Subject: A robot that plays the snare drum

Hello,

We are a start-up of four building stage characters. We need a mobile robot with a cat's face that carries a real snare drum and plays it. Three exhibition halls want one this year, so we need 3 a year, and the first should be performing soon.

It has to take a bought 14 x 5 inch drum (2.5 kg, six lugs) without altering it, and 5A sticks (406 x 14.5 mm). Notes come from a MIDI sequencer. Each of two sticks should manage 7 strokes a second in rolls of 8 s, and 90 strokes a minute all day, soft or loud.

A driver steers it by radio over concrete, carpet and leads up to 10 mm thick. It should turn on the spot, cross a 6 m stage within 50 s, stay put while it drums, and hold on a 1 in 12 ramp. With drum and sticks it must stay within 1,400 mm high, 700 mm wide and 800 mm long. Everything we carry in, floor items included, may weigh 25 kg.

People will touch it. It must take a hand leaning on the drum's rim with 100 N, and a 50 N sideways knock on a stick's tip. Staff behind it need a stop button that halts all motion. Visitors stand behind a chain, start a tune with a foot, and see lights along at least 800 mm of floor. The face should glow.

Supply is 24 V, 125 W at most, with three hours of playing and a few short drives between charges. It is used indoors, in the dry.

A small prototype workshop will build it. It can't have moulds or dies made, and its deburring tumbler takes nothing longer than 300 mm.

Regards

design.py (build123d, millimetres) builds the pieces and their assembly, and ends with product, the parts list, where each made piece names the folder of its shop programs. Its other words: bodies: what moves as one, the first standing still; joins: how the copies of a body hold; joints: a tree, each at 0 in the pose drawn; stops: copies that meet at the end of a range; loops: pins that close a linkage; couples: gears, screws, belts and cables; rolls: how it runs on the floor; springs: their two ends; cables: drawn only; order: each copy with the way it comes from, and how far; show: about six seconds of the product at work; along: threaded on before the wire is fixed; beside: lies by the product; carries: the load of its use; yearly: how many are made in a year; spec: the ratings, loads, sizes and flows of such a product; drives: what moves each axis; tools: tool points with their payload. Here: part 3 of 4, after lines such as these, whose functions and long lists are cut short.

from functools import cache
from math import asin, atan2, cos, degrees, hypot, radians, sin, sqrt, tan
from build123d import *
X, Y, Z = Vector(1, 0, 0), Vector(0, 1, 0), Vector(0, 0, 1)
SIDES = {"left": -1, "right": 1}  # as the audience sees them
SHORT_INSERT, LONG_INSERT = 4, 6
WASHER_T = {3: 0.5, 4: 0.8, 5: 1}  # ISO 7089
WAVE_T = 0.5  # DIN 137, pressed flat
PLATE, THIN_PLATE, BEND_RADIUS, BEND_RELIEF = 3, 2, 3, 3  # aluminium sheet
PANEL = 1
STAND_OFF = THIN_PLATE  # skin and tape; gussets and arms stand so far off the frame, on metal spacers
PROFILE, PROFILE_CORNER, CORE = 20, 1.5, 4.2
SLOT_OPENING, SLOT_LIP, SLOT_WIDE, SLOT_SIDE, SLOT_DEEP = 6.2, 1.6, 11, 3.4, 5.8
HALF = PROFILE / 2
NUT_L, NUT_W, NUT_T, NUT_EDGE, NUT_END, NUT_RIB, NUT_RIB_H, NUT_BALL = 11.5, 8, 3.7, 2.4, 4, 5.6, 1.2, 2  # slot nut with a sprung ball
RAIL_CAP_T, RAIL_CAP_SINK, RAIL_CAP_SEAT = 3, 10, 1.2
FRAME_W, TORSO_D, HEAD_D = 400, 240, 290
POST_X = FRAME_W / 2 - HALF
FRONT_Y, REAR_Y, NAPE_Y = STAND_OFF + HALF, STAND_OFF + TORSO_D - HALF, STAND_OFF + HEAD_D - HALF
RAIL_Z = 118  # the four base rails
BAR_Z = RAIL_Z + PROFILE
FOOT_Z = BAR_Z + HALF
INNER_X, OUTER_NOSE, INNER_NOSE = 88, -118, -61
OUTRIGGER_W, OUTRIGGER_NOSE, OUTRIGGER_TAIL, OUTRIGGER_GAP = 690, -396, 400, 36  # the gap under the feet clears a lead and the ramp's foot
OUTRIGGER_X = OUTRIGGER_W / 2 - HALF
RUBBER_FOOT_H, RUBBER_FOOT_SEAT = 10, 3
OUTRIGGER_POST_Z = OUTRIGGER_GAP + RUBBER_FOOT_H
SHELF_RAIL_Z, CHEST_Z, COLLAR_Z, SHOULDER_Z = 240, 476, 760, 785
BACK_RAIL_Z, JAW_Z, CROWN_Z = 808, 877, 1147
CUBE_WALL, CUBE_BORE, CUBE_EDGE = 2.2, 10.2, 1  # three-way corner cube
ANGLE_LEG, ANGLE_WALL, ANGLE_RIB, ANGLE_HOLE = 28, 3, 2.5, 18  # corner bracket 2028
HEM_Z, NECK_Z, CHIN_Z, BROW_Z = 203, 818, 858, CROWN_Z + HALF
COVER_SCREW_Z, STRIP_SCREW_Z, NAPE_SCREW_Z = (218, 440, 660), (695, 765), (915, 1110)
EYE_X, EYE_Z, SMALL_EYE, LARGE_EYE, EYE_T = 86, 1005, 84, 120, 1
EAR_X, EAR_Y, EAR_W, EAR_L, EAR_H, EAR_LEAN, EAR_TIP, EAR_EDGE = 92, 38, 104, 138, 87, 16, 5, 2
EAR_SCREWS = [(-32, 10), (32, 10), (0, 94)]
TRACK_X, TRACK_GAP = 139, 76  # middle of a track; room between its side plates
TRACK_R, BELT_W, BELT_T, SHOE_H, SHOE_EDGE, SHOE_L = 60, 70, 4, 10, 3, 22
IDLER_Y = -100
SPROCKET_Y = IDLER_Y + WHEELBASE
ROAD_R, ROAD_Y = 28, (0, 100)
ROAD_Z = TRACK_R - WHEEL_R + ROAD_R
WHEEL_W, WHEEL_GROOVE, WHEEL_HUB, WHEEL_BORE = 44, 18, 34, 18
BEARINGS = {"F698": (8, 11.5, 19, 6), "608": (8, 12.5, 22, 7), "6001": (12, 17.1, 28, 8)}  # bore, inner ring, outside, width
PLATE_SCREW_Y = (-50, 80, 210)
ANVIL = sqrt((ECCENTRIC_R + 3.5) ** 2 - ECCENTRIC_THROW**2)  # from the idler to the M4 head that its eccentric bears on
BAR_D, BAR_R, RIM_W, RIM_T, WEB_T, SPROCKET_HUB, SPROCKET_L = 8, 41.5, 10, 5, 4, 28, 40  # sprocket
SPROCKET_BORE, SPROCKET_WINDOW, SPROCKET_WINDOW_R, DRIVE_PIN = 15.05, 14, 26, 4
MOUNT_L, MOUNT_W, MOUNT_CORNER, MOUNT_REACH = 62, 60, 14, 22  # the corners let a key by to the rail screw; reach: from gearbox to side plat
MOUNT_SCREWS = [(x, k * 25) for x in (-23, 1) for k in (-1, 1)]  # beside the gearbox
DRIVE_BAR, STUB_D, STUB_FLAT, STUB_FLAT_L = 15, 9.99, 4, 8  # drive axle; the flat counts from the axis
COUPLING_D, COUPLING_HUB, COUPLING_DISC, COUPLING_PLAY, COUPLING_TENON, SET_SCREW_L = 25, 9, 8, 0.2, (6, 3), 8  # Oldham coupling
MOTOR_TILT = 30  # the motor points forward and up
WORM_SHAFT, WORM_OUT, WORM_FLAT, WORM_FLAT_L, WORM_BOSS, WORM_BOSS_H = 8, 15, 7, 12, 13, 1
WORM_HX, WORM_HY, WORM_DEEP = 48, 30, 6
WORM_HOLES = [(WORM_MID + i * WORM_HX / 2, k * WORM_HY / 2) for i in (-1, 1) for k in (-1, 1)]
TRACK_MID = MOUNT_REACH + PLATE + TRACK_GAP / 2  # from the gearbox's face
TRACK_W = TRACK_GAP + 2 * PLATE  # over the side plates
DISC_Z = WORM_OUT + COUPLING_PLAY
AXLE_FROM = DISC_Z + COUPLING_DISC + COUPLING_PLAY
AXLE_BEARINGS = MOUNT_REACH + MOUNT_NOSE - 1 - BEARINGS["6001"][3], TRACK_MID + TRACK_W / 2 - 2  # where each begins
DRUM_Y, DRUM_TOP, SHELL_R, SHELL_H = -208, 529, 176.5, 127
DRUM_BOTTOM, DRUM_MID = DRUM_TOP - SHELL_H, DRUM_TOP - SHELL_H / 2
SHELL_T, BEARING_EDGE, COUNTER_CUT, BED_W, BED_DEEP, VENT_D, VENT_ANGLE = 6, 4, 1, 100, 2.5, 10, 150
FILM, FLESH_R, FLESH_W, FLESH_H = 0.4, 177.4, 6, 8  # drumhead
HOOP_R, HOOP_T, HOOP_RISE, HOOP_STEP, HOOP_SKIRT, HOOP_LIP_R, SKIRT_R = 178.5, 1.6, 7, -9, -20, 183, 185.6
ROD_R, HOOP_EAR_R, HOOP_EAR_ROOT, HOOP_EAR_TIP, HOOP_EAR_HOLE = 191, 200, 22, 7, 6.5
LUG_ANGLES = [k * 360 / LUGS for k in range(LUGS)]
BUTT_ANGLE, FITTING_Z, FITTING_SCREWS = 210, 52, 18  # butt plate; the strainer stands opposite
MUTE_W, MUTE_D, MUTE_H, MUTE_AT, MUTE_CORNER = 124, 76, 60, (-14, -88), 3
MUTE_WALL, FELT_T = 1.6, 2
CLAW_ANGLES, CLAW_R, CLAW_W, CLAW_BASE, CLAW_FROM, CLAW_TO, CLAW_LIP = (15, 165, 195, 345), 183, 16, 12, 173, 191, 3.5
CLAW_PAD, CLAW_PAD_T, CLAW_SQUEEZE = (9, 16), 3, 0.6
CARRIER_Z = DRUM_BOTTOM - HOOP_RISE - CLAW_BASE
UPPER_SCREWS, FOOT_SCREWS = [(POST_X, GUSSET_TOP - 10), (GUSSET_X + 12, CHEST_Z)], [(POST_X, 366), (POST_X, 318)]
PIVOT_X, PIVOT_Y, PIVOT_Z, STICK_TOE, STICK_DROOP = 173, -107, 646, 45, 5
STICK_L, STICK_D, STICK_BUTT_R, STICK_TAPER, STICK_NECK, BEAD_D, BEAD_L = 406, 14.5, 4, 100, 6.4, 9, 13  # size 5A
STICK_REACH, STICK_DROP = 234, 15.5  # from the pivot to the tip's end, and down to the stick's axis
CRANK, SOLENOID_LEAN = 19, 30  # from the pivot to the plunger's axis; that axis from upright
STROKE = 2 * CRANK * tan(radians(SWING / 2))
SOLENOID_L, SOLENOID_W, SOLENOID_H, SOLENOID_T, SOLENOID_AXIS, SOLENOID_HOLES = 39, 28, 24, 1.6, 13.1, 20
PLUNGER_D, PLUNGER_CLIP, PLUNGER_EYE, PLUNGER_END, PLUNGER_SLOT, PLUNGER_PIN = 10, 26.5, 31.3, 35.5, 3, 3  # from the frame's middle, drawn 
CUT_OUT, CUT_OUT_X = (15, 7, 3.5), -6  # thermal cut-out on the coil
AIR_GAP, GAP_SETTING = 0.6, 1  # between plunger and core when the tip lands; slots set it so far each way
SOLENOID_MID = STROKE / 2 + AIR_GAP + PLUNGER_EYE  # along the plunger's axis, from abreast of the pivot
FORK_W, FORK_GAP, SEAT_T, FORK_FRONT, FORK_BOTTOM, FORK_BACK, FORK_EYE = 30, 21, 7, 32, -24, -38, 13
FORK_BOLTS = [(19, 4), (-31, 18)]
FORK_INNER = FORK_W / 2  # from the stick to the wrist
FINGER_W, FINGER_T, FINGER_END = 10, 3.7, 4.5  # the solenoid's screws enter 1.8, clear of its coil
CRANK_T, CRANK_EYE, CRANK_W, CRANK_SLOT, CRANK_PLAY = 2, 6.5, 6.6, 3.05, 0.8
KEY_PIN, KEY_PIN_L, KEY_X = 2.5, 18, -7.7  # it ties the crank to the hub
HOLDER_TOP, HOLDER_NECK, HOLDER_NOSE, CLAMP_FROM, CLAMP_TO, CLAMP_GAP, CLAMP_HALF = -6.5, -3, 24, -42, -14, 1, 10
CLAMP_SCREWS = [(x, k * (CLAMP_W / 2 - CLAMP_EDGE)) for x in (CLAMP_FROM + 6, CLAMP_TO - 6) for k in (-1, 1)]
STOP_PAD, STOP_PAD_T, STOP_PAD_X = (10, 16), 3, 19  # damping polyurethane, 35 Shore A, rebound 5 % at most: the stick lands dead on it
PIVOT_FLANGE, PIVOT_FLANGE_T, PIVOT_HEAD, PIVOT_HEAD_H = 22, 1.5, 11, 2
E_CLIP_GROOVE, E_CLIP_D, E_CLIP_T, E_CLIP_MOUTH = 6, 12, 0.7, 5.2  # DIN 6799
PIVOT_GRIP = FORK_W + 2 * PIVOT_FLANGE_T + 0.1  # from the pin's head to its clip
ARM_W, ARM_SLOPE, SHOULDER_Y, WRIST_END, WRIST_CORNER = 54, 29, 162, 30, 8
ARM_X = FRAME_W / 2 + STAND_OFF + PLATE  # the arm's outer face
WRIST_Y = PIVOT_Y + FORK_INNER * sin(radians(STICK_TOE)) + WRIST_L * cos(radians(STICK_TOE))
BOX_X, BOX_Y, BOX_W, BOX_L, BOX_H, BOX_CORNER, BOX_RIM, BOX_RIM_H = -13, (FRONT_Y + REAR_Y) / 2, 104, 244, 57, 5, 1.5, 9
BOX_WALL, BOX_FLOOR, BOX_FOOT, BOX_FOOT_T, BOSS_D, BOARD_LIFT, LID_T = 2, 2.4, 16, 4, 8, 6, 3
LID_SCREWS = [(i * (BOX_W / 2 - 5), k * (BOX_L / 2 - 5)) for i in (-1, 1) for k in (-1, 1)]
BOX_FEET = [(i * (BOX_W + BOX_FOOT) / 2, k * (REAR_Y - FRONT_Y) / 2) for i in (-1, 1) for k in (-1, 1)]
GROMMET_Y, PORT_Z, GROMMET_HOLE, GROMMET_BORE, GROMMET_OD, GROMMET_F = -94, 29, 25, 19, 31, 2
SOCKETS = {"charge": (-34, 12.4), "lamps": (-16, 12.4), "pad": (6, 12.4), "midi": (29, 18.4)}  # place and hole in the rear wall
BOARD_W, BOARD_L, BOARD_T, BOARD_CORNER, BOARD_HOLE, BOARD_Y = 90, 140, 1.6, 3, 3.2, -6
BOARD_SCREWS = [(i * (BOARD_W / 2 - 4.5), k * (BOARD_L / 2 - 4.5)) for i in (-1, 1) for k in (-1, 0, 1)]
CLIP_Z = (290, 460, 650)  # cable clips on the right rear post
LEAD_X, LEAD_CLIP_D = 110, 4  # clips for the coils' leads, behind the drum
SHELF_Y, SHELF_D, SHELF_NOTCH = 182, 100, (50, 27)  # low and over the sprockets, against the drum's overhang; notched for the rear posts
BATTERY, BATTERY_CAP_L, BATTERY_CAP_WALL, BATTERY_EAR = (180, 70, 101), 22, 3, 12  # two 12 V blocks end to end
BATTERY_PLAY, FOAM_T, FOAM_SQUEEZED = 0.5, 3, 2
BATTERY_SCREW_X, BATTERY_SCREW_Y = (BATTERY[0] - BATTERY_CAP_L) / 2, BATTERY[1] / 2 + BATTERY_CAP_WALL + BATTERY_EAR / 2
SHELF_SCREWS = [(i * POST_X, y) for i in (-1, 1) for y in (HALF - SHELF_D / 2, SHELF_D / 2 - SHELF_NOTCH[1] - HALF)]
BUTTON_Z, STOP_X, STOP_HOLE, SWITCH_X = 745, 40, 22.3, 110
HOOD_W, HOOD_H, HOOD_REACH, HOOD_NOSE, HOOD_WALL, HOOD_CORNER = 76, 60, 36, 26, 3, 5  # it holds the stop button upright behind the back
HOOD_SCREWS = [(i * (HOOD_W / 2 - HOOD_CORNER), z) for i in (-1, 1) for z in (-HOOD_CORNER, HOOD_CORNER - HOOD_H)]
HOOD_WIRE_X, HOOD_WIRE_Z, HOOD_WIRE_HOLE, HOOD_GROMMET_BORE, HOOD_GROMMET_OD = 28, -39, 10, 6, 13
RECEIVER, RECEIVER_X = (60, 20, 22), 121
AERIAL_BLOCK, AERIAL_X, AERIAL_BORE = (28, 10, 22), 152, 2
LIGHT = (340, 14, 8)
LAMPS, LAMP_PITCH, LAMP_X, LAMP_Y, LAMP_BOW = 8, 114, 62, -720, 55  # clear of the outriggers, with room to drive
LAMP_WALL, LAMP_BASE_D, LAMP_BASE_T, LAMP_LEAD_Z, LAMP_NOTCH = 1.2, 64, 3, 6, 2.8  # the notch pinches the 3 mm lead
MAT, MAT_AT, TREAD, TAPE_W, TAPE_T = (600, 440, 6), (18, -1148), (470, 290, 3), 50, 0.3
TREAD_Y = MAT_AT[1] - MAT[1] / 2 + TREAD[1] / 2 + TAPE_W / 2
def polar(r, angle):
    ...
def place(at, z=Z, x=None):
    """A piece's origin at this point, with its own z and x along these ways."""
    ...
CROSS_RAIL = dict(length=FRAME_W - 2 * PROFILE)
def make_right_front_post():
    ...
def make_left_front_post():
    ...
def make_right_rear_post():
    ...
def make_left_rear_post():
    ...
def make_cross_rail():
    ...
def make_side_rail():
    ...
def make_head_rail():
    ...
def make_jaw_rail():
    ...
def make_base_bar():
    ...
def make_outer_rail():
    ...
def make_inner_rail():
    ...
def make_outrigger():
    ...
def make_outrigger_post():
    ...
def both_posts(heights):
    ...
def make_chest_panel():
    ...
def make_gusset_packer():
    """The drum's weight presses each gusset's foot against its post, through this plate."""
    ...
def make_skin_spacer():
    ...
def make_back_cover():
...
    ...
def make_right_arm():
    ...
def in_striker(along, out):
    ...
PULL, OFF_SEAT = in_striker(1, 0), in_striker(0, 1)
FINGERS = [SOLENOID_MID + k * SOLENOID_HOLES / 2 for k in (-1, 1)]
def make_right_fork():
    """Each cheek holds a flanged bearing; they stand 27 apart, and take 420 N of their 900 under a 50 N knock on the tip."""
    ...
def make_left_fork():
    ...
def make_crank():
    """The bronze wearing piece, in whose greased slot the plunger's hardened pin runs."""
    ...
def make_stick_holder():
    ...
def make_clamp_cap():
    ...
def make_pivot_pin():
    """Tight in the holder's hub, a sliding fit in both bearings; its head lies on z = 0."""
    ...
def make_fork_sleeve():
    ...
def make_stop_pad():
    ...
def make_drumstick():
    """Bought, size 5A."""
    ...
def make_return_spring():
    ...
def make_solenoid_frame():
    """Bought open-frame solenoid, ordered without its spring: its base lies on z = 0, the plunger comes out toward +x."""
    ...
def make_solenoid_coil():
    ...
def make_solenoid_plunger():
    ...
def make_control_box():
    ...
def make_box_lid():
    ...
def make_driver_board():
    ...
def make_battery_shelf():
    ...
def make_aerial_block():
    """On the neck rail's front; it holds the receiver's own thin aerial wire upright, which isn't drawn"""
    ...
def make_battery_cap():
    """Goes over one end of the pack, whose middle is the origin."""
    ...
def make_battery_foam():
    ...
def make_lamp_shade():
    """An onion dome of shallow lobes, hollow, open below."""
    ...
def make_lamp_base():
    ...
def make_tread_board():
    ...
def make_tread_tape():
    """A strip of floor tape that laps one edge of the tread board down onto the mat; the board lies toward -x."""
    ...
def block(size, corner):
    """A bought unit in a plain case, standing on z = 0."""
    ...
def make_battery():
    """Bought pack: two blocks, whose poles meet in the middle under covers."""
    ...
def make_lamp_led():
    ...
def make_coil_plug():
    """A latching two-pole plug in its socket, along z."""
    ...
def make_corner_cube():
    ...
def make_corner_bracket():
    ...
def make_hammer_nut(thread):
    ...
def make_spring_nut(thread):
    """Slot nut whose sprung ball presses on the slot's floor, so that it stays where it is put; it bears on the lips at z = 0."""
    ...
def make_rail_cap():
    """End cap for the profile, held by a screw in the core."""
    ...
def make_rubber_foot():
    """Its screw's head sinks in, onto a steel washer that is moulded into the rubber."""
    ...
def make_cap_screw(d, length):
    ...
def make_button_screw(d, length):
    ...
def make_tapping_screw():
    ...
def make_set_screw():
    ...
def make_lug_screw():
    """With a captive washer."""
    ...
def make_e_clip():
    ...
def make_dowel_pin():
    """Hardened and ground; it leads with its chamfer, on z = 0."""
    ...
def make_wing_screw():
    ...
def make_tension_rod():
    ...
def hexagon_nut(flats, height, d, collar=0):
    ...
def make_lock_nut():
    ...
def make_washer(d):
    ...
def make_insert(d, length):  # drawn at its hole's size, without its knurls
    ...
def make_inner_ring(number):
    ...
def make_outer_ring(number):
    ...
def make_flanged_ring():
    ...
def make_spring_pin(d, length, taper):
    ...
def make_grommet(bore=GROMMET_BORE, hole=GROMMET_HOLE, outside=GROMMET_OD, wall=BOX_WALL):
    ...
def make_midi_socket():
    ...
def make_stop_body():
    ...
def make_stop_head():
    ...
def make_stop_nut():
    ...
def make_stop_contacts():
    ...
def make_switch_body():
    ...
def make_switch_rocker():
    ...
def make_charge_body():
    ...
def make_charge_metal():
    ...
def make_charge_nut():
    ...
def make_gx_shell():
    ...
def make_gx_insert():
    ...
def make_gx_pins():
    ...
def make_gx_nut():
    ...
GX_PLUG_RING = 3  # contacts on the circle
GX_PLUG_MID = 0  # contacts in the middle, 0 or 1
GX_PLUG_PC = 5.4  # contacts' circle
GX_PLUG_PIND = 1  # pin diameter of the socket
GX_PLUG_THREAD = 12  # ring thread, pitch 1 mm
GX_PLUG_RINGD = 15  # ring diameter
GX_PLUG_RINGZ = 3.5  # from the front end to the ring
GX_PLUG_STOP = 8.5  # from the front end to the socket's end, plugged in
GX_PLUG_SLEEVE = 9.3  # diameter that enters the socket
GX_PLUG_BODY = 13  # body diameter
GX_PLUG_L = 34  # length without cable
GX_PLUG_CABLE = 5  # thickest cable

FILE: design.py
def make_gx_plug_body():
    back = GX_PLUG_STOP + 3.7
    with BuildPart() as body:
        Cylinder(GX_PLUG_SLEEVE / 2, back, align=(Align.CENTER, Align.CENTER, Align.MIN))
        with Locations((0, 0, GX_PLUG_STOP + 0.2)):  # keeps the ring on
            Cylinder(GX_PLUG_SLEEVE / 2 + 0.7, 1.3, align=(Align.CENTER, Align.CENTER, Align.MIN))
        with Locations((0, GX_PLUG_SLEEVE / 2 - 0.2, 0)):  # the key
            Box(1.8, 0.9, GX_PLUG_STOP, align=(Align.CENTER, Align.CENTER, Align.MIN))
        with BuildSketch(Plane.XZ):
            Polygon((0, back), (GX_PLUG_BODY / 2, back), (GX_PLUG_BODY / 2, GX_PLUG_L - 11), (GX_PLUG_CABLE / 2 + 2, GX_PLUG_L - 8), (GX_PLUG_CABLE / 2 + 2, GX_PLUG_L), (0, GX_PLUG_L), align=None)
        revolve(axis=Axis.Z)
        with Locations((0, 0, GX_PLUG_L - 3.5)):  # the cable clamp: two ears, drawn together by two screws
            Box(GX_PLUG_BODY, 5, 5)
            Box(GX_PLUG_BODY + 1, 1.2, 8, mode=Mode.SUBTRACT)
        with Locations(*[Location((s * (GX_PLUG_BODY / 2 - 1.6), -2.5, GX_PLUG_L - 3.5), (90, 0, 0)) for s in (-1, 1)]):
            Cylinder(1.5, 1.2, align=(Align.CENTER, Align.CENTER, Align.MIN))
        with Locations(*[(s * (GX_PLUG_BODY / 2 - 1.6), -3.7, GX_PLUG_L - 3.5) for s in (-1, 1)]):
            Box(3, 1.2, 0.6, mode=Mode.SUBTRACT)
        Cylinder(GX_PLUG_CABLE / 2, 3 * GX_PLUG_L, mode=Mode.SUBTRACT)
        Cylinder(GX_PLUG_SLEEVE / 2 - 0.7, back, align=(Align.CENTER, Align.CENTER, Align.MIN), mode=Mode.SUBTRACT)
    return body.part


def make_gx_plug_ring():
    with BuildPart() as ring:
        with BuildSketch(Plane.XY.offset(GX_PLUG_RINGZ)):
            Circle(GX_PLUG_RINGD / 2)
            with PolarLocations(GX_PLUG_RINGD / 2, 30):  # the grip
                Rectangle(0.7, 0.8, mode=Mode.SUBTRACT)
        extrude(amount=GX_PLUG_STOP + 3.6 - GX_PLUG_RINGZ)
        Cylinder(GX_PLUG_THREAD / 2 + 0.04, GX_PLUG_STOP + 1.6, align=(Align.CENTER, Align.CENTER, Align.MIN), mode=Mode.SUBTRACT)
        Cylinder(GX_PLUG_SLEEVE / 2 + 0.1, 3 * GX_PLUG_L, mode=Mode.SUBTRACT)
    return ring.part


def make_gx_plug_insert():
    with BuildPart() as insert:
        with BuildSketch(Plane.XY.offset(0.4)):
            Circle(GX_PLUG_SLEEVE / 2 - 0.73)
            with PolarLocations(GX_PLUG_PC / 2, GX_PLUG_RING, start_angle=90 + 180 / GX_PLUG_RING):
                Circle(GX_PLUG_PIND / 2 + 0.38, mode=Mode.SUBTRACT)
            if GX_PLUG_MID:
                Circle(GX_PLUG_PIND / 2 + 0.38, mode=Mode.SUBTRACT)
        extrude(amount=GX_PLUG_STOP + 2)
    return insert.part


def make_gx_plug_contacts():
    with BuildPart() as contacts:
        for size, mode, depth in ((GX_PLUG_PIND / 2 + 0.35, Mode.ADD, GX_PLUG_STOP + 2), (GX_PLUG_PIND / 2 + 0.03, Mode.SUBTRACT, GX_PLUG_STOP)):
            with BuildSketch(Plane.XY.offset(0.6)):
                with PolarLocations(GX_PLUG_PC / 2, GX_PLUG_RING, start_angle=90 + 180 / GX_PLUG_RING):
                    Circle(size)
                if GX_PLUG_MID:
                    Circle(size)
            extrude(amount=depth, mode=mode)
    return contacts.part


# Cable clip
CLIP_D = 12  # diameter of the cable or bundle that it holds
CLIP_W = 10  # width of the band
CLIP_T = 1.2  # thickness of the band
CLIP_BEND = 1  # inner radius of the upper leg's bend
CLIP_HOLE = 4.4  # screw hole
CLIP_LEGS = 5  # from the screw to the legs' end


def clip_reach(d):
    """From the cable's axis to the screw."""
    return d / 2 + 8


def make_clip_band(d):
    screw_x, end = clip_reach(d), clip_reach(d) + CLIP_LEGS
    r, b = d / 2 + CLIP_T / 2, CLIP_BEND + CLIP_T / 2  # to the middle of the band: the loop, the upper leg's bend
    zl, zu = r + CLIP_T / 2, 1.5 * CLIP_T + 0.2
    fall = asin((zl - zu - b) / (r + b))
    xb = (r + b) * cos(fall)
    deg = degrees(fall)
    with BuildPart() as band:
        with BuildLine(Plane.XZ) as path:
            Line((end, CLIP_T / 2), (0, CLIP_T / 2))
            CenterArc((0, zl), r, -90, -270 - deg)
            CenterArc((xb, zu + b), b, 180 - deg, 90 + deg)
            Line((xb, zu), (end, zu))
        with BuildSketch(Plane(origin=(end, 0, CLIP_T / 2), x_dir=(0, 1, 0), z_dir=(-1, 0, 0))):
            Rectangle(CLIP_W, CLIP_T)
        sweep(path=path.line)
        with Locations((screw_x, 0)):
            Cylinder(CLIP_HOLE / 2, 10, mode=Mode.SUBTRACT)
        fillet(band.edges().filter_by(Axis.Z).group_by(Axis.X)[-1], 0.4 * CLIP_W)  # the legs' rounded ends
    return band.part

# ---------------------------------------------------------------- where each copy stands

PLACES = {}  # piece: [(lot, place), ...]; a lot is what is fitted together


def stand(piece, lot, *places):
    PLACES.setdefault(piece, []).extend((lot, at) for at in places)


COVERED = ("gusset", "lead", "left arm", "right arm")  # lots whose nuts lie behind the taped skin


def into_slot(lot, piece, thread, at, out, along, grip):
    """A screw through this grip into a nut under the profile's face at this point: a spring nut where the slot is upright or covered, else a hammer nut."""
    kind = "Spring" if along == Z or lot in COVERED else "Hammer"
    stand(piece, lot, place(Vector(at) + out * grip, out))
    stand(f"{kind} nut M{thread}", lot, place(Vector(at) - out * SLOT_LIP, out, along))


def through_skin(lot, piece, at, out, along, more=0):
    """A gusset's or an arm's screw, which clamps metal on metal through a spacer."""
    stand("Skin spacer", lot, place(at, out))
    into_slot(lot, piece, 4, at, out, along, STAND_OFF + PLATE + more)


def washer_into_slot(lot, piece, at, out, along, grip):
    """The same for an M4 screw with a washer under its head."""
    stand("Washer M4", lot, place(Vector(at) + out * grip, out))
    into_slot(lot, piece, 4, at, out, along, grip + WASHER_T[4])


def on_washer(lot, piece, thread, at):
    stand(f"Washer M{thread}", lot, at)
    stand(piece, lot, at * Pos(0, 0, WASHER_T[thread]))


def bearing(piece, lot, at):
    stand(f"{piece} inner ring", lot, at)
    stand(f"{piece} outer ring", lot, at)


def along_y(x, y, z):
    return place((x, y, z), Y, X)


def across(y, z, length):
    return place((-length / 2, y, z), X, Y)


def sideways(x):
    """A flat piece whose own x, y are the robot's y, z."""
    return place((x, 0, 0), X, Y)


def facing(y):
    """A flat piece whose own x, y are the robot's x, z; it reaches forward from y."""
    return place((0, y, 0), -Y, X)


def striker(side):
    way = Vector(-side * sin(radians(STICK_TOE)), -cos(radians(STICK_TOE)), 0)
    return place((side * PIVOT_X, PIVOT_Y, PIVOT_Z), Z, way) * Rotation(0, STICK_DROOP, 0)


def point(at, p):
    return (at * Pos(p)).position


def heading(at, way):
    return point(at, way) - at.position


def motor_place(side):
    return place((side * (TRACK_X - TRACK_MID), SPROCKET_Y, TRACK_R), side * X, (0, *polar(1, -MOTOR_TILT)))


def solenoid_place(side):
    return striker(side) * place(in_striker(SOLENOID_MID, CRANK) + side * Y * SOLENOID_AXIS, -side * Y, -PULL)


def lamp_place(k):
    u = k / (LAMPS - 1) * 2 - 1
    reach = LAMP_PITCH * (LAMPS - 1) / 2
    return Location((LAMP_X + u * reach, LAMP_Y + LAMP_BOW * u * u, 0), (0, 0, degrees(atan2(2 * LAMP_BOW * u, reach))))


def socket_place(socket, depth=0):
    return BOX * place((SOCKETS[socket][0], BOX_L / 2 - depth, PORT_Z), Y)


HEAD_SEAT = HALF - SLOT_DEEP  # from a profile's axis to a sunk screw head
BACK, NAPE = REAR_Y + HALF, NAPE_Y + HALF
DRUM, BOX = Pos(0, DRUM_Y, 0), Pos(BOX_X, BOX_Y, FOOT_Z)
BOARD = BOX * Pos(0, BOARD_Y, BOX_FLOOR + BOARD_LIFT)
SHELF = Pos(0, SHELF_Y, SHELF_RAIL_Z + HALF)
BATTERY_AT, SKIN_Y = SHELF * Pos(0, 0, PLATE + FOAM_SQUEEZED), STAND_OFF - PANEL
HOOD, AERIAL_AT = Pos(STOP_X, BACK + THIN_PLATE + HOOD_REACH, BUTTON_Z), Pos(AERIAL_X, REAR_Y - HALF - AERIAL_BLOCK[1] / 2, BACK_RAIL_Z - HALF + 2)
STOP_BUTTON_AT, SWITCH_AT = HOOD * Rotation(0, 0, -90), place((SWITCH_X, BACK + THIN_PLATE, BUTTON_Z), Y)
RECEIVER_AT, LIGHT_AT = place((RECEIVER_X, REAR_Y - 1, BACK_RAIL_Z - HALF), -Z), Pos(0, NAPE_Y, JAW_Z + HALF)
CLIP_GRIP, LEAD_Y = 2 * CLIP_T + 0.2, SKIN_Y - CLIP_T - LEAD_CLIP_D / 2
COIL_PLUGS = {"left": place((-146, -9, 540), (3, 0, -4), (-4, 0, -3)), "right": place((LEAD_X, LEAD_Y, CHEST_Z + 30), -Z, X)}
WHEELS = {"idler": (IDLER_Y, TRACK_R), "front road wheel": (ROAD_Y[0], ROAD_Z), "rear road wheel": (ROAD_Y[1], ROAD_Z)}

# Tracks
for name, side in SIDES.items():
    out, mid, motor = side * X, side * TRACK_X, motor_place(side)
    for which, k, nose in (("Inner", -1, INNER_NOSE), ("Outer", 1, OUTER_NOSE)):
        lot, way = f"{name} {which.lower()}", k * out
        inside, outside = mid + way.X * TRACK_GAP / 2, mid + way.X * (TRACK_GAP / 2 + PLATE)
        stand(f"{which} rail", name, along_y(outside + way.X * HALF, nose, RAIL_Z))
        cap = place((outside + way.X * HALF, nose, RAIL_Z), -Y)
        stand("Rail cap", lot, cap)
        stand("Nose screw", lot, cap * Pos(0, 0, RAIL_CAP_SEAT))
        stand(f"{which} plate", name, sideways(min(inside, outside)))
        for y in PLATE_SCREW_Y:
            into_slot(lot, "Plate screw", 4, (outside, y, RAIL_Z), -way, Y, PLATE)
        stand("Eccentric", lot, place((min(outside, outside + way.X * PLATE), IDLER_Y, TRACK_R), X, Y))
        stand("Anvil screw", lot, place((outside, IDLER_Y + ANVIL, TRACK_R), way))
        stand("Lock nut M4", lot, place((inside, IDLER_Y + ANVIL, TRACK_R), -way))
        for wheel, (y, z) in WHEELS.items():
            stand("Axle screw", lot, place((outside + way.X * PLATE * (wheel == "idler"), y, z), way))
            stand("Wheel spacer", f"{name} {wheel} {which.lower()}", place((mid + way.X * WHEEL_W / 2, y, z), way))
            bearing("Wheel bearing", f"{name} {wheel} {which.lower()}", place((mid + way.X * (WHEEL_W / 2 - BEARINGS["608"][3]), y, z), way))
        bearing("Axle bearing", lot, motor * Pos(0, 0, AXLE_BEARINGS[k > 0]))
    for wheel, (y, z) in WHEELS.items():
        stand("Idler" if wheel == "idler" else "Road wheel", f"{name} {wheel}", place((mid, y, z), X))
        stand("Wheel axle", f"{name} {wheel}", place((mid, y, z), X))
    for piece in ("Motor mount", "Motor flange", "Drive axle", "Gear motor", "Motor shaft"):
        stand(piece, name, motor)
    stand("Motor screw", name, *[motor * Pos(x, y, PLATE) for x, y in WORM_HOLES])
    stand("Mount screw", f"{name} plate", *[motor * Pos(x, y, MOUNT_REACH + PLATE) for x, y in MOUNT_SCREWS])
    stand("Mount screw", f"{name} flange", *[motor * place((x, y, 0), -Z) for x, y in MOUNT_SCREWS])
    stand("Coupling disc", name, motor * Pos(0, 0, DISC_Z))
    for end, face, flat in (("Motor", place((0, 0, WORM_OUT)), WORM_FLAT - WORM_SHAFT / 2), ("Axle", place((0, 0, AXLE_FROM), -Z), STUB_FLAT)):
        stand(f"{end} hub", name, motor * face)
        stand("Set screw", f"{name} {end.lower()}", motor * face * place((flat + SET_SCREW_L, 0, -COUPLING_HUB / 2), X))
    stand("Sprocket", name, motor * Pos(0, 0, TRACK_MID))
    stand("Drive pin", name, motor * place((SPROCKET_HUB / 2, 0, TRACK_MID), X))
    stand("Bearing cap", name, place((mid + side * TRACK_W / 2, SPROCKET_Y, TRACK_R), out, Y))
    stand("Cap screw", name, *[place((mid + side * TRACK_GAP / 2, y, z), -out) for y, z in cap_holes()])
    stand("Track belt", name, place((mid, SPROCKET_Y, TRACK_R), X, Y))

# Frame
for y in (FRONT_Y, REAR_Y):
    stand("Base bar", "base", across(y, BAR_Z, OUTRIGGER_W))
for lot, y, z in (("torso", FRONT_Y, CHEST_Z), ("torso", FRONT_Y, COLLAR_Z), ("torso", REAR_Y, BACK_RAIL_Z), ("jaw", NAPE_Y, JAW_Z), ("crown", FRONT_Y, CROWN_Z), ("crown", NAPE_Y, CROWN_Z)):
    stand("Neck rail" if z == BACK_RAIL_Z else "Cross rail", lot, across(y, z, CROSS_RAIL["length"]))
    for side in (-1, 1):
        stand("Frame screw" if lot == "torso" else "Cube screw", f"{lot} cross", place((side * (POST_X + HEAD_SEAT if lot == "torso" else POST_X - HALF + CUBE_WALL), y, z), side * X))

for name, side in SIDES.items():
    x, out = side * POST_X, side * X
    for y, post in ((FRONT_Y, "front"), (REAR_Y, "rear")):
        stand(f"{name.title()} {post} post", "post", Pos(x, y, FOOT_Z))
        stand("Post screw", "base", place((x, y, RAIL_Z - HEAD_SEAT), -Z))
        stand("Rail washer", "base", place((side * INNER_X, y, RAIL_Z - HEAD_SEAT), -Z))
        into_slot("base", "Rail screw", 5, (side * INNER_X, y, BAR_Z - HALF), -Z, X, PROFILE - SLOT_DEEP + WASHER_T[5])
    beam = side * OUTRIGGER_X
    stand("Outrigger", name, along_y(beam, OUTRIGGER_NOSE, RAIL_Z))
    for y in (FRONT_Y, REAR_Y):
        stand("Rail washer", "base", place((beam, y, RAIL_Z - HEAD_SEAT), -Z))
        into_slot("base", "Rail screw", 5, (beam, y, BAR_Z - HALF), -Z, X, PROFILE - SLOT_DEEP + WASHER_T[5])
    for y in (OUTRIGGER_NOSE + HALF, OUTRIGGER_TAIL - HALF):
        sole = place((beam, y, OUTRIGGER_POST_Z), -Z)
        stand("Outrigger post", name, Pos(beam, y, OUTRIGGER_POST_Z))
        stand("Frame screw", f"{name} outrigger", place((beam, y, RAIL_Z + HEAD_SEAT), Z))
        stand("Rubber foot", name, sole)
        stand("Nose screw", f"{name} outrigger", sole * Pos(0, 0, RUBBER_FOOT_SEAT))
    for lot, y, z, up in (("foot", FRONT_Y, FOOT_Z, Z), ("foot", REAR_Y, FOOT_Z, Z), ("neck", REAR_Y, BACK_RAIL_Z - HALF, -Z)):
        corner = Vector(x - side * HALF, y, z)
        stand("Corner bracket", f"{name} {lot}", place(corner, up, -out))
        into_slot("bracket", "Bracket screw", 5, corner - out * ANGLE_HOLE, up, X, ANGLE_WALL)
        into_slot("bracket", "Bracket screw", 5, corner + up * ANGLE_HOLE, -out, Z, ANGLE_WALL)
    for z in (SHELF_RAIL_Z, SHOULDER_Z):
        stand("Side rail", name, along_y(x, FRONT_Y + HALF, z))
        stand("Frame screw", "side", place((x, FRONT_Y - HEAD_SEAT, z), -Y), place((x, REAR_Y + HEAD_SEAT, z), Y))
    stand("Jaw rail", "jaw", along_y(x, FRONT_Y + HALF, JAW_Z))
    stand("Frame screw", "jaw", place((x, FRONT_Y - HEAD_SEAT, JAW_Z), -Y), place((x, REAR_Y, JAW_Z + HEAD_SEAT), Z))
    stand("Head rail", "nape", Pos(x, NAPE_Y, JAW_Z + HALF))
    stand("Head rail", "crown", along_y(x, FRONT_Y + HALF, CROWN_Z))
    for lot, y, z, back, up in (("jaw", NAPE_Y, JAW_Z, Y, -Z), ("crown", FRONT_Y, CROWN_Z, -Y, Z), ("crown", NAPE_Y, CROWN_Z, Y, Z)):
        centre = Vector(x, y, z)
        stand("Corner cube", lot, place(centre, up, out if up.cross(out).dot(back) > 0 else back))
        stand("Cube screw", f"{lot} side", place(centre - back * (HALF - CUBE_WALL), back))
        stand("Cube screw", f"{lot} upright", place(centre - up * (HALF - CUBE_WALL), up))

# Skin
stand("Chest panel", "", facing(STAND_OFF))
stand("Face panel", "", facing(STAND_OFF))
stand("Back cover", "", facing(BACK + PANEL))
stand("Nape cover", "", facing(NAPE + PANEL))
stand("Switch strip", "", facing(BACK + THIN_PLATE))
stand("Small eye", "", place((-EYE_X, SKIN_Y, EYE_Z), -Y))
stand("Large eye", "", place((EYE_X, SKIN_Y, EYE_Z), -Y))
for name, side in SIDES.items():
    for piece in ("Flank panel", "Cheek panel"):
        stand(piece, name, sideways(side * (FRAME_W + PANEL) / 2 - PANEL / 2))
    stand("Ear", "", Pos(side * EAR_X, EAR_Y, BROW_Z + PANEL))
    stand("Ear screw", "", *[place((side * EAR_X + x, EAR_Y + y, BROW_Z), -Z) for x, y in EAR_SCREWS])
for x, z in both_posts(STRIP_SCREW_Z):
    washer_into_slot("strip", "Sheet screw", (x, BACK, z), Y, Z, THIN_PLATE)
for lot, y, heights in (("back", BACK, COVER_SCREW_Z), ("nape", NAPE, NAPE_SCREW_Z)):
    for x, z in both_posts(heights):
        stand("Washer M4", lot, place((x, y + PANEL, z), Y))
        stand("Wave washer", lot, place((x, y + PANEL + WASHER_T[4], z), Y))
        into_slot(lot, "Cover screw", 4, (x, y, z), Y, Z, PANEL + WASHER_T[4] + WAVE_T)

# Drum and carrier
stand("Drum shell", "", DRUM * Pos(0, 0, DRUM_BOTTOM))
for lot, z, up in (("batter", DRUM_TOP, Z), ("snare", DRUM_BOTTOM, -Z)):
    edge = DRUM * place((0, 0, z), up, X)
    stand(f"{lot.title()} head", "", edge)
    stand(f"{lot.title()} hoop", "", edge)
    for angle in LUG_ANGLES:
        stand("Rod washer", lot, edge * Pos(*polar(ROD_R, angle), HOOP_STEP + HOOP_T))
        stand("Tension rod", lot, edge * Pos(*polar(ROD_R, angle), HOOP_STEP + HOOP_T + WASHER_T[5]))
stand("Snare wires", "", DRUM * place((0, 0, DRUM_BOTTOM), -Z, (*polar(1, BUTT_ANGLE), 0)))
stand("Lug", "", *[DRUM * radial(angle, SHELL_R, DRUM_MID) * Rotation(90, 0, 0) for angle in LUG_ANGLES])
stand("Butt plate", "", DRUM * radial(BUTT_ANGLE, SHELL_R, DRUM_BOTTOM + FITTING_Z))
stand("Strainer", "", DRUM * radial(BUTT_ANGLE - 180, SHELL_R, DRUM_BOTTOM + FITTING_Z))
for angle, z, d in shell_holes()[:-1]:
    seat = DRUM * radial(angle, sqrt((SHELL_R - SHELL_T) ** 2 - 4.5**2), DRUM_BOTTOM + z) * Rotation(180, 0, 0)
    stand("Lug screw", "", seat)
for angle in CLAW_ANGLES:
    claw = DRUM * Location((0, 0, CARRIER_Z), (0, 0, angle))
    stand("Claw", angle, claw)
    stand("Claw pad", angle, claw * Pos((HOOP_R + HOOP_LIP_R) / 2, 0, CLAW_BASE - CLAW_PAD_T + CLAW_SQUEEZE))
    stand("Claw insert", angle, claw * place((CLAW_R, 0, 0), -Z))
    stand("Claw screw", "", claw * place((CLAW_R, 0, -PLATE), -Z))
for name, side in SIDES.items():
    stand(f"{name.title()} drum bracket", "", facing(0))
    for x, z in UPPER_SCREWS:
        through_skin("gusset", "Bracket bolt", (side * x, STAND_OFF, z), -Y, Z if x == POST_X else X)
    stand("Gusset packer", "", place((0, STAND_OFF if side > 0 else 0, 0), -side * Y, side * X))
    for x, z in FOOT_SCREWS:
        into_slot("gusset", "Bracket bolt", 4, (side * x, STAND_OFF, z), -Y, Z, STAND_OFF + PLATE)
stand("Mute felt", "", Pos(*MUTE_AT, DRUM_TOP + FILM))
stand("Mute block", "", Pos(*MUTE_AT, DRUM_TOP + FILM + FELT_T))

# Arms and strikers
for name, side in SIDES.items():
    at, outer = striker(side), side * Y  # outer: along the pivot, away from the arm
    stand(f"{name.title()} arm", name, place((side * ARM_X, WRIST_Y, PIVOT_Z), X, Y))
    through_skin(f"{name} arm", "Bracket bolt", (side * FRAME_W / 2, SHOULDER_Y, SHOULDER_Z), side * X, Y)
    stand("Wave washer", f"{name} arm", place((side * ARM_X, FRONT_Y, PIVOT_Z), side * X))
    through_skin(f"{name} arm", "Wing screw", (side * FRAME_W / 2, FRONT_Y, PIVOT_Z), side * X, Z, WAVE_T)
    for piece in (f"{name.title()} fork", "Stick holder", "Clamp cap"):
        stand(piece, name, at)
    stand("Stop pad", name, at * Pos(STOP_PAD_X, 0, HOLDER_TOP))
    stand("Solenoid frame", name, solenoid_place(side))
    stand("Solenoid coil", name, solenoid_place(side))
    stand("Thermal cut-out", name, solenoid_place(side) * Pos(CUT_OUT_X, 0, SOLENOID_H))
    stand("Solenoid plunger", name, solenoid_place(side) * Location((STROKE + AIR_GAP, 0, SOLENOID_AXIS), (90, 0, 0)))
    stand("Return spring", name, solenoid_place(side) * place((SOLENOID_L / 2, 0, SOLENOID_AXIS), X))
    stand("Crank pin", name, at * place(in_striker(-STROKE / 2, CRANK) - outer * PLUNGER_D / 2, outer))
    for along in FINGERS:
        on_washer(f"{name} solenoid", "Solenoid screw", 3, at * place(in_striker(along, CRANK) + outer * (SOLENOID_AXIS + FINGER_T), outer))
    for k in (-1, 1):
        bearing("Pivot bearing", f"{name} {k}", at * place(k * Y * FORK_GAP / 2, k * Y))
    stand("Crank", name, at * place(Y * CRANK_T / 2, -Y, X))
    stand("Key pin", name, at * place((KEY_X, KEY_PIN_L / 2, 0), Y))
    pivot = at * place(outer * (FORK_W / 2 + PIVOT_FLANGE_T), outer)
    stand("Pivot pin", name, pivot)
    stand("Pivot clip", name, pivot * Pos(0, 0, -PIVOT_GRIP - E_CLIP_T))
    for bolt in [Vector(x, 0, z) for x, z in FORK_BOLTS]:
        stand("Fork sleeve", name, at * place(bolt - outer * FORK_INNER, outer))
        on_washer(f"{name} fork", "Fork bolt", 4, at * place(bolt + outer * FORK_INNER, outer))
        stand("Lock nut M4", f"{name} fork", at * place(bolt - outer * (FORK_INNER + PLATE), -outer))
    stand("Clamp insert", name, *[at * place((x, y, CLAMP_GAP / 2 - STICK_DROP), -Z) for x, y in CLAMP_SCREWS])
    for x, y in CLAMP_SCREWS:
        on_washer(f"{name} clamp", "Clamp screw", 3, at * place((x, y, -CLAMP_GAP / 2 - STICK_DROP - CLAMP_HALF), -Z))
    stand("Drumstick", name, at * place((STICK_REACH - STICK_L, 0, -STICK_DROP), X))
    stand("Coil plug", name, COIL_PLUGS[name])
    stand("Lead clip", name, place((side * LEAD_X, SKIN_Y, CHEST_Z), -Y, -side * X))
    washer_into_slot("lead", "Sheet screw", (side * (LEAD_X - clip_reach(LEAD_CLIP_D)), STAND_OFF, CHEST_Z), -Y, X, PANEL + CLIP_GRIP)

# Electrics
stand("Control box", "", BOX)
stand("Box lid", "", BOX * Pos(0, 0, BOX_H))
stand("Driver board", "", BOARD)
stand("Box insert", "box", *[BOX * Pos(x, y, BOX_H) for x, y in LID_SCREWS], *[BOARD * Pos(x, y) for x, y in BOARD_SCREWS])
for x, y in LID_SCREWS:
    on_washer("lid", "Lid screw", 3, BOX * Pos(x, y, BOX_H + LID_T))
stand("Board screw", "", *[BOARD * Pos(x, y, BOARD_T) for x, y in BOARD_SCREWS])
for x, y in BOX_FEET:
    washer_into_slot("box", "Bracket bolt", point(BOX, (x, y, 0)), Z, X, BOX_FOOT_T)
stand("Grommet", "", *[BOX * place((side * BOX_W / 2, GROMMET_Y, PORT_Z), side * X) for side in (-1, 1)])
for piece in ("Charge socket", "Charge socket contacts", "Charge socket nut"):
    stand(piece, "", socket_place("charge"))
stand("MIDI socket", "", socket_place("midi"))
stand("MIDI socket nut", "", socket_place("midi", BOX_WALL) * place((0, 0, 0), -Z, Y))
for socket in ("lamps", "pad"):
    for piece in ("Socket shell", "Socket insert", "Socket pins", "Socket nut"):
        stand(piece, socket, socket_place(socket, BOX_WALL))
    for piece in ("Plug body", "Plug ring", "Plug insert", "Plug contacts"):
        stand(piece, socket, socket_place(socket, BOX_WALL - 1))
for z in CLIP_Z:
    stand("Cable clip", "", place((POST_X - HALF, REAR_Y - clip_reach(CLIP_D), z), -X, Y))
    washer_into_slot("clip", "Plate screw", (POST_X - HALF, REAR_Y, z), -X, Z, CLIP_GRIP)
stand("Battery shelf", "", SHELF)
stand("Battery foam", "", SHELF * Pos(0, 0, PLATE))
stand("Battery", "", BATTERY_AT)
for x, y in SHELF_SCREWS:
    into_slot("shelf", "Plate screw", 4, point(SHELF, (x, y, 0)), Z, Y, PLATE)
for turn in (0, 180):
    cap = SHELF * Location((0, 0, PLATE), (0, 0, turn))
    stand("Battery cap", "", cap)
    for k in (-1, 1):
        on_washer("battery", "Battery screw", 4, cap * Pos(BATTERY_SCREW_X, k * BATTERY_SCREW_Y, BATTERY_CAP_WALL))
        stand("Lock nut M4", "battery", cap * place((BATTERY_SCREW_X, k * BATTERY_SCREW_Y, -PLATE), -Z))
stand("Stop hood", "", HOOD)
stand("Small grommet", "", *[HOOD * place((k * HOOD_WIRE_X, -HOOD_REACH, HOOD_WIRE_Z), Y) for k in (-1, 1)])
for x, z in HOOD_SCREWS:
    stand("Box insert", "hood", HOOD * place((x, -HOOD_REACH, z), -Y))
    stand("Hood screw", "", HOOD * place((x, -HOOD_REACH - THIN_PLATE, z), -Y))
for piece in ("Stop button", "Stop button head", "Stop button nut", "Stop button contacts"):
    stand(piece, "", STOP_BUTTON_AT)
for piece in ("Main switch", "Main switch rocker"):
    stand(piece, "", SWITCH_AT)
stand("Radio receiver", "", RECEIVER_AT)
stand("Aerial block", "", AERIAL_AT)
stand("Head light", "", LIGHT_AT)
for k in range(LAMPS):
    stand("Lamp shade", k, lamp_place(k) * Rotation(0, 0, 90))
    stand("Lamp base", k, lamp_place(k))
    stand("Lamp LED", k, lamp_place(k) * Pos(0, 0, LAMP_BASE_T))
stand("Mat switch", "", Pos(*MAT_AT, 0))
TREAD_AT = Pos(MAT_AT[0], TREAD_Y, MAT[2])
stand("Tread board", "", TREAD_AT)
stand("Tread tape", "", *[TREAD_AT * Rotation(0, 0, 90 * k) * Pos(TREAD[k % 2] / 2, 0) for k in range(4)])


def copies(piece, shape):
    return [at * shape for _, at in PLACES[piece]]


if __name__ == "__main__":
    assembly = Compound(children=[
        *copies("Base bar", make_base_bar()),  # Base bar
        *copies("Outer rail", make_outer_rail()),  # Outer rail
        *copies("Inner rail", make_inner_rail()),  # Inner rail
        *copies("Outrigger", make_outrigger()),  # Outrigger
        *copies("Outrigger post", make_outrigger_post()),  # Outrigger post
        *copies("Left front post", make_left_front_post()),  # Left front post
        *copies("Right front post", make_right_front_post()),  # Right front post
        *copies("Left rear post", make_left_rear_post()),  # Left rear post
        *copies("Right rear post", make_right_rear_post()),  # Right rear post
        *copies("Cross rail", make_cross_rail()),  # Cross rail
        *copies("Neck rail", make_cross_rail()),  # Neck rail
        *copies("Side rail", make_side_rail()),  # Side rail
        *copies("Jaw rail", make_jaw_rail()),  # Jaw rail
        *copies("Head rail", make_head_rail()),  # Head rail
        *copies("Chest panel", make_chest_panel()),  # Chest panel
        *copies("Flank panel", make_flank_panel()),  # Flank panel
        *copies("Back cover", make_back_cover()),  # Back cover
        *copies("Face panel", make_face_panel()),  # Face panel
        *copies("Cheek panel", make_cheek_panel()),  # Cheek panel
        *copies("Nape cover", make_nape_cover()),  # Nape cover
        *copies("Skin spacer", make_skin_spacer()),  # Skin spacer
        *copies("Gusset packer", make_gusset_packer()),  # Gusset packer
        *copies("Small eye", make_eye(SMALL_EYE)),  # Small eye
        *copies("Large eye", make_eye(LARGE_EYE)),  # Large eye
        *copies("Ear", make_ear()),  # Ear
        *copies("Switch strip", make_switch_strip()),  # Switch strip
        *copies("Stop hood", make_stop_hood()),  # Stop hood
        *copies("Aerial block", make_aerial_block()),  # Aerial block
        *copies("Inner plate", make_inner_plate()),  # Inner plate
        *copies("Outer plate", make_outer_plate()),  # Outer plate
        *copies("Eccentric", make_eccentric()),  # Eccentric
        *copies("Idler", make_idler()),  # Idler
        *copies("Road wheel", make_road_wheel()),  # Road wheel
        *copies("Wheel axle", make_wheel_axle()),  # Wheel axle
        *copies("Wheel spacer", make_wheel_spacer()),  # Wheel spacer
        *copies("Sprocket", make_sprocket()),  # Sprocket
        *copies("Drive axle", make_drive_axle()),  # Drive axle
        *copies("Motor flange", make_motor_flange()),  # Motor flange
        *copies("Motor mount", make_motor_mount()),  # Motor mount
        *copies("Bearing cap", make_bearing_cap()),  # Bearing cap
        *copies("Drum shell", make_drum_shell()),  # Drum shell
        *copies("Lug", make_lug()),  # Lug
        *copies("Claw", make_claw()),  # Claw
        *copies("Claw pad", make_claw_pad()),  # Claw pad
        *copies("Left drum bracket", make_left_drum_bracket()),  # Left drum bracket
        *copies("Right drum bracket", make_right_drum_bracket()),  # Right drum bracket
        *copies("Mute block", make_mute_block()),  # Mute block
        *copies("Mute felt", make_mute_felt()),  # Mute felt
        *copies("Left arm", make_left_arm()),  # Left arm
        *copies("Right arm", make_right_arm()),  # Right arm
        *copies("Left fork", make_left_fork()),  # Left fork
        *copies("Right fork", make_right_fork()),  # Right fork
        *copies("Stick holder", make_stick_holder()),  # Stick holder
        *copies("Clamp cap", make_clamp_cap()),  # Clamp cap
        *copies("Crank", make_crank()),  # Crank
        *copies("Pivot pin", make_pivot_pin()),  # Pivot pin
        *copies("Fork sleeve", make_fork_sleeve()),  # Fork sleeve
        *copies("Stop pad", make_stop_pad()),  # Stop pad
        *copies("Return spring", make_return_spring()),  # Return spring
        *copies("Drumstick", make_drumstick()),  # Drumstick
        *copies("Control box", make_control_box()),  # Control box
        *copies("Box lid", make_box_lid()),  # Box lid
        *copies("Driver board", make_driver_board()),  # Driver board
        *copies("Battery shelf", make_battery_shelf()),  # Battery shelf
        *copies("Battery foam", make_battery_foam()),  # Battery foam
        *copies("Battery cap", make_battery_cap()),  # Battery cap
        *copies("Lamp shade", make_lamp_shade()),  # Lamp shade
        *copies("Lamp base", make_lamp_base()),  # Lamp base
        *copies("Tread board", make_tread_board()),  # Tread board
        *copies("Tread tape", make_tread_tape()),  # Tread tape
        *copies("Mat switch", block(MAT, 8)),  # Mat switch
        *copies("Lamp LED", make_lamp_led()),  # Lamp LED
        *copies("Track belt", make_track_belt()),  # Track belt
        *copies("Gear motor", make_gear_motor()),  # Gear motor
        *copies("Motor shaft", make_motor_shaft()),  # Motor shaft
        *copies("Motor hub", make_coupling_hub(WORM_SHAFT, 0)),  # Motor hub
        *copies("Coupling disc", make_coupling_disc()),  # Coupling disc
        *copies("Axle hub", make_coupling_hub(round(STUB_D), 90)),  # Axle hub
        *copies("Solenoid frame", make_solenoid_frame()),  # Solenoid frame
        *copies("Solenoid coil", make_solenoid_coil()),  # Solenoid coil
        *copies("Solenoid plunger", make_solenoid_plunger()),  # Solenoid plunger
        *copies("Thermal cut-out", block(CUT_OUT, 1)),  # Thermal cut-out
        *copies("Batter head", make_drumhead()),  # Batter head
        *copies("Snare head", make_drumhead()),  # Snare head
        *copies("Batter hoop", make_batter_hoop()),  # Batter hoop
        *copies("Snare hoop", make_snare_hoop()),  # Snare hoop
        *copies("Snare wires", make_snare_wires()),  # Snare wires
        *copies("Butt plate", make_butt_plate()),  # Butt plate
        *copies("Strainer", make_strainer()),  # Strainer
        *copies("Tension rod", make_tension_rod()),  # Tension rod
        *copies("Battery", make_battery()),  # Battery
        *copies("Radio receiver", block(RECEIVER, 3)),  # Radio receiver
        *copies("Head light", block(LIGHT, 1)),  # Head light
        *copies("Stop button", make_stop_body()),  # Stop button
        *copies("Stop button head", make_stop_head()),  # Stop button head
        *copies("Stop button nut", make_stop_nut()),  # Stop button nut
        *copies("Stop button contacts", make_stop_contacts()),  # Stop button contacts
        *copies("Main switch", make_switch_body()),  # Main switch
        *copies("Main switch rocker", make_switch_rocker()),  # Main switch rocker
        *copies("Charge socket", make_charge_body()),  # Charge socket
        *copies("Charge socket contacts", make_charge_metal()),  # Charge socket contacts
        *copies("Charge socket nut", make_charge_nut()),  # Charge socket nut
        *copies("Socket shell", make_gx_shell()),  # Socket shell
        *copies("Socket insert", make_gx_insert()),  # Socket insert
        *copies("Socket pins", make_gx_pins()),  # Socket pins
        *copies("Socket nut", make_gx_nut()),  # Socket nut
        *copies("Plug body", make_gx_plug_body()),  # Plug body
        *copies("Plug ring", make_gx_plug_ring()),  # Plug ring
        *copies("Plug insert", make_gx_plug_insert()),  # Plug insert
        *copies("Plug contacts", make_gx_plug_contacts()),  # Plug contacts
        *copies("Coil plug", make_coil_plug()),  # Coil plug
        *copies("Lead clip", make_clip_band(LEAD_CLIP_D)),  # Lead clip
        *copies("Cable clip", make_clip_band(CLIP_D)),  # Cable clip
        *copies("MIDI socket", make_midi_socket()),  # MIDI socket
        *copies("MIDI socket nut", hexagon_nut(21, 3, 18)),  # MIDI socket nut
        *copies("Grommet", make_grommet()),  # Grommet
        *copies("Small grommet", make_grommet(HOOD_GROMMET_BORE, HOOD_WIRE_HOLE, HOOD_GROMMET_OD, THIN_PLATE)),  # Small grommet
        *copies("Corner cube", make_corner_cube()),  # Corner cube
        *copies("Corner bracket", make_corner_bracket()),  # Corner bracket
        *copies("Hammer nut M4", make_hammer_nut(4)),  # Hammer nut M4
        *copies("Hammer nut M5", make_hammer_nut(5)),  # Hammer nut M5
        *copies("Spring nut M4", make_spring_nut(4)),  # Spring nut M4
        *copies("Spring nut M5", make_spring_nut(5)),  # Spring nut M5
        *copies("Rail cap", make_rail_cap()),  # Rail cap
        *copies("Rubber foot", make_rubber_foot()),  # Rubber foot
        *copies("Pivot clip", make_e_clip()),  # Pivot clip
        *copies("Wing screw", make_wing_screw()),  # Wing screw
        *copies("Crank pin", make_dowel_pin()),  # Crank pin
        *copies("Key pin", make_spring_pin(KEY_PIN, KEY_PIN_L, 0.5)),  # Key pin
        *copies("Drive pin", make_spring_pin(DRIVE_PIN, SPROCKET_HUB, 0.75)),  # Drive pin
        *copies("Pivot bearing inner ring", make_inner_ring("F698")),  # Pivot bearing inner ring
        *copies("Pivot bearing outer ring", make_flanged_ring()),  # Pivot bearing outer ring
        *copies("Wheel bearing inner ring", make_inner_ring("608")),  # Wheel bearing inner ring
        *copies("Wheel bearing outer ring", make_outer_ring("608")),  # Wheel bearing outer ring
        *copies("Axle bearing inner ring", make_inner_ring("6001")),  # Axle bearing inner ring
        *copies("Axle bearing outer ring", make_outer_ring("6001")),  # Axle bearing outer ring
        *copies("Post screw", make_cap_screw(5, 45)),  # Post screw
        *copies("Frame screw", make_cap_screw(5, 25)),  # Frame screw
        *copies("Rail screw", make_cap_screw(5, 20)),  # Rail screw
        *copies("Fork bolt", make_cap_screw(4, 40)),  # Fork bolt
        *copies("Anvil screw", make_cap_screw(4, 10)),  # Anvil screw
        *copies("Solenoid screw", make_cap_screw(3, 6)),  # Solenoid screw
        *copies("Clamp screw", make_cap_screw(3, 16)),  # Clamp screw
        *copies("Cube screw", make_button_screw(5, 12)),  # Cube screw
        *copies("Bracket screw", make_button_screw(5, 8)),  # Bracket screw
        *copies("Axle screw", make_button_screw(5, 16)),  # Axle screw
        *copies("Plate screw", make_button_screw(4, 8)),  # Plate screw
        *copies("Claw screw", make_button_screw(4, 8)),  # Claw screw
        *copies("Sheet screw", make_button_screw(4, 8)),  # Sheet screw
        *copies("Cover screw", make_button_screw(4, 6)),  # Cover screw
        *copies("Nose screw", make_button_screw(5, 12)),  # Nose screw
        *copies("Motor screw", make_button_screw(4, 8)),  # Motor screw
        *copies("Mount screw", make_button_screw(4, 10)),  # Mount screw
        *copies("Bracket bolt", make_button_screw(4, 10)),  # Bracket bolt
        *copies("Cap screw", make_button_screw(4, 12)),  # Cap screw
        *copies("Lug screw", make_lug_screw()),  # Lug screw
        *copies("Battery screw", make_button_screw(4, 16)),  # Battery screw
        *copies("Lid screw", make_button_screw(3, 8)),  # Lid screw
        *copies("Board screw", make_button_screw(3, 6)),  # Board screw
        *copies("Hood screw", make_button_screw(3, 6)),  # Hood screw
        *copies("Ear screw", make_tapping_screw()),  # Ear screw
        *copies("Set screw", make_set_screw()),  # Set screw
        *copies("Lock nut M4", make_lock_nut()),  # Lock nut M4
        *copies("Rail washer", sleeve(9, 5.3, WASHER_T[5])),  # Rail washer
        *copies("Wave washer", sleeve(9, 4.3, WAVE_T)),  # Wave washer
        *copies("Washer M3", make_washer(3)),  # Washer M3
        *copies("Washer M4", make_washer(4)),  # Washer M4
        *copies("Rod washer", make_washer(5)),  # Rod washer
        *copies("Box insert", make_insert(3, SHORT_INSERT)),  # Box insert
        *copies("Clamp insert", make_insert(3, LONG_INSERT)),  # Clamp insert
        *copies("Claw insert", make_insert(4, LONG_INSERT)),  # Claw insert
    ])


# ---------------------------------------------------------------- the product

EXTRUDED, SHEET, HARD_SHEET, MACHINED = "aluminium 6063-T6", "aluminium 5052-H32", "aluminium 7075-T6", "aluminium 6061-T6"
YELLOW, RED, ANODISED_YELLOW = "#ecd514 plastic", "#cc3228 plastic", "#d0a628 anodised aluminium"
GEAR_MOTOR = "worm gear motor 24 V 30 rpm, 3.5 N m, 1.2 A, 58 x 40 with 555 motor, shaft 8 mm, self-locking, with Hall encoder"
COUPLING = "Oldham coupling 25 x 26, bores 8 and 10, acetal disc, 4.7 N m"
SOLENOID = "open-frame pull solenoid 12 V 12 W, 39 x 28 x 24, stroke 10, without its spring"
PIVOT_BEARING = "flanged ball bearing F698-ZZ, 8 x 19 x 6, flange 22 x 1.5"
SNARE_DRUM = "snare drum 14 x 5 inch, black, 6 lugs, complete with heads, snares and strainer"
STOP_BUTTON = "emergency stop button 22 mm, 40 mm head, twist release, 1 NC, 10 A"
ROCKER = "round rocker switch, hole 20, on-off, 10 A 250 V"
BARREL = "DC barrel socket, panel 5.5 x 2.5, M12, 24 V 5 A"
AVIATION = "GX aviation connector, 12 mm panel socket, 3 pins, 125 V, 5 A"
AVIATION_PLUG = "GX aviation plug GX12-3, 3 contacts, 5 mm cable, 125 V, 5 A"
DIN = "DIN socket, 5 pins at 180 degrees, panel, M18"
COARSE = {3: 0.5, 4: 0.7, 5: 0.8}

def made(material, finish, **more):
    return dict(material=material, finish=finish, **more)


def bought(name):
    return dict(bought=name)


def unit(name, material, finish, grams, **more):
    return dict(bought=name, material=material, finish=finish, grams=grams, **more)


def tapped(d, start, end, pitch=None):
    return {"male": False, "d": d, "pitch": pitch or COARSE[d], "from": start, "to": end}


def threaded(d, start, end, pitch=None):
    return {"male": True, "d": d, "pitch": pitch or COARSE[d], "from": (0, 0, start), "to": (0, 0, end)}


def hammer_nut(d, grams):
    return unit(f"hammer nut for profile 20, slot 6, M{d}, steel", "mild steel", "zinc steel", grams, threads=[tapped(d, (0, 0, 1.3), (0, 0, -3.1))])


def spring_nut(d, grams):
    return unit(f"T-slot nut with sprung ball for profile 20, slot 6, M{d}, steel", "mild steel", "zinc steel", grams, threads=[tapped(d, (0, 0, NUT_RIB_H), (0, 0, -NUT_T))])


HUB_THREADS = [tapped(4, (3, 0, -COUPLING_HUB / 2), (COUPLING_D / 2, 0, -COUPLING_HUB / 2))]
LUG_THREADS = [tapped(d, at.position, point(at, Z * deep)) for at, d, deep in lug_holes()]
FITTING_THREADS = [tapped(4, (k * FITTING_SCREWS / 2, 0, 0), (k * FITTING_SCREWS / 2, 0, 7)) for k in (-1, 1)]
pieces = {
    "Base bar": made(EXTRUDED, ANODISED_YELLOW),
    "Outer rail": made(EXTRUDED, ANODISED_YELLOW),
    "Inner rail": made(EXTRUDED, ANODISED_YELLOW),
    "Outrigger": made(EXTRUDED, ANODISED_YELLOW),
    "Outrigger post": made(EXTRUDED, ANODISED_YELLOW),
    "Left front post": made(EXTRUDED, "aluminium"),
    "Right front post": made(EXTRUDED, "aluminium"),
    "Left rear post": made(EXTRUDED, "aluminium"),
    "Right rear post": made(EXTRUDED, "aluminium"),
    "Cross rail": made(EXTRUDED, "aluminium"),
    "Neck rail": made(EXTRUDED, ANODISED_YELLOW),
    "Side rail": made(EXTRUDED, "aluminium"),
    "Jaw rail": made(EXTRUDED, "aluminium"),
    "Head rail": made(EXTRUDED, "aluminium"),
    "Chest panel": made("PC", YELLOW),
    "Flank panel": made("PC", YELLOW),
    "Back cover": made("PC", YELLOW),
    "Face panel": made("PC", YELLOW),
    "Cheek panel": made("PC", YELLOW),
    "Nape cover": made("PC", YELLOW),
    "Skin spacer": made(SHEET, "aluminium"),
    "Gusset packer": made(SHEET, "aluminium"),
    "Small eye": made("acrylic", RED),
    "Large eye": made("acrylic", RED),
    "Ear": made("PA12", YELLOW),
    "Switch strip": made(SHEET, "#ecd514 paint"),
    "Stop hood": made("PA12", YELLOW),
    "Aerial block": made("PETG", YELLOW),
    "Inner plate": made(SHEET, "aluminium"),
    "Outer plate": made(SHEET, "aluminium"),
    "Eccentric": made(SHEET, "aluminium"),
    "Idler": made("acetal (POM)", "black plastic"),
    "Road wheel": made("acetal (POM)", "black plastic"),
    "Wheel axle": made("stainless steel 303", "stainless steel"),
    "Wheel spacer": made(MACHINED, "aluminium"),
    "Sprocket": made("PA12", "black plastic"),
    "Drive axle": made("stainless steel 303", "stainless steel"),
    "Motor flange": made(SHEET, "aluminium"),
    "Motor mount": made(MACHINED, "black anodised aluminium"),
    "Bearing cap": made(MACHINED, "aluminium"),
    "Drum shell": unit(SNARE_DRUM, "plywood", "black paint", 550, inside="maple"),
    "Lug": unit(SNARE_DRUM, "zinc", "chrome", 55, threads=LUG_THREADS),
    "Claw": made("PA12", "grey plastic"),
    "Claw pad": made("rubber", "black rubber"),
    "Left drum bracket": made(SHEET, "aluminium"),
    "Right drum bracket": made(SHEET, "aluminium"),
    "Mute block": made("PETG", "#2f6088 plastic"),
    "Mute felt": made("felt", "#2f6088 felt"),
    "Left arm": made(HARD_SHEET, "aluminium"),
    "Right arm": made(HARD_SHEET, "aluminium"),
    "Left fork": made("PA12", "black plastic"),
    "Right fork": made("PA12", "black plastic"),
    "Stick holder": made("PA12", "black plastic"),
    "Clamp cap": made("PA12", "black plastic"),
    "Crank": made("phosphor bronze", "bronze"),
    "Pivot pin": made("stainless steel 303", "stainless steel"),
    "Fork sleeve": made(MACHINED, "aluminium"),
    "Stop pad": made("rubber PU", "black rubber"),
    "Return spring": made("spring steel", "steel"),
    "Drumstick": unit("drumstick 5A, maple, 14.5 x 406", "maple", "maple", 42),
    "Control box": made("PA12", "#a9aab0 plastic"),
    "Box lid": made("acrylic", "clear"),
    "Driver board": made("FR4", "green"),
    "Battery shelf": made(SHEET, "aluminium"),
    "Battery foam": made("foam", "black foam"),
    "Battery cap": made("PETG", "black plastic"),
    "Lamp shade": made("PA12", "white plastic"),
    "Lamp base": made("acrylic", "white plastic"),
    "Tread board": made("MDF", "MDF"),
    "Tread tape": unit("floor marking tape, 50 wide", "PVC", YELLOW, 4, flexible=True),
    "Mat switch": unit("mat switch 600 x 440, 1 NO, 24 V", "PVC", "#d5d5cf plastic", 900),
    "Lamp LED": unit("addressable RGB LED module WS2812B, 5 V 0.3 W", "FR4", "white plastic", 2),
    "Track belt": unit("rubber crawler belt 70 wide, 36 shoes at 25 pitch, centre drive lugs", "rubber", "black rubber", 760),
    "Gear motor": unit(GEAR_MOTOR, "zinc alloy", "black paint", 510, threads=[tapped(4, (x, y, 0), (x, y, -WORM_DEEP)) for x, y in WORM_HOLES]),
    "Motor shaft": unit(GEAR_MOTOR, "steel", "steel", 18),
    "Motor hub": unit(COUPLING, "aluminium", "aluminium", 11, threads=HUB_THREADS),
    "Coupling disc": unit(COUPLING, "acetal", "black plastic", 4),
    "Axle hub": unit(COUPLING, "aluminium", "aluminium", 10, threads=HUB_THREADS),
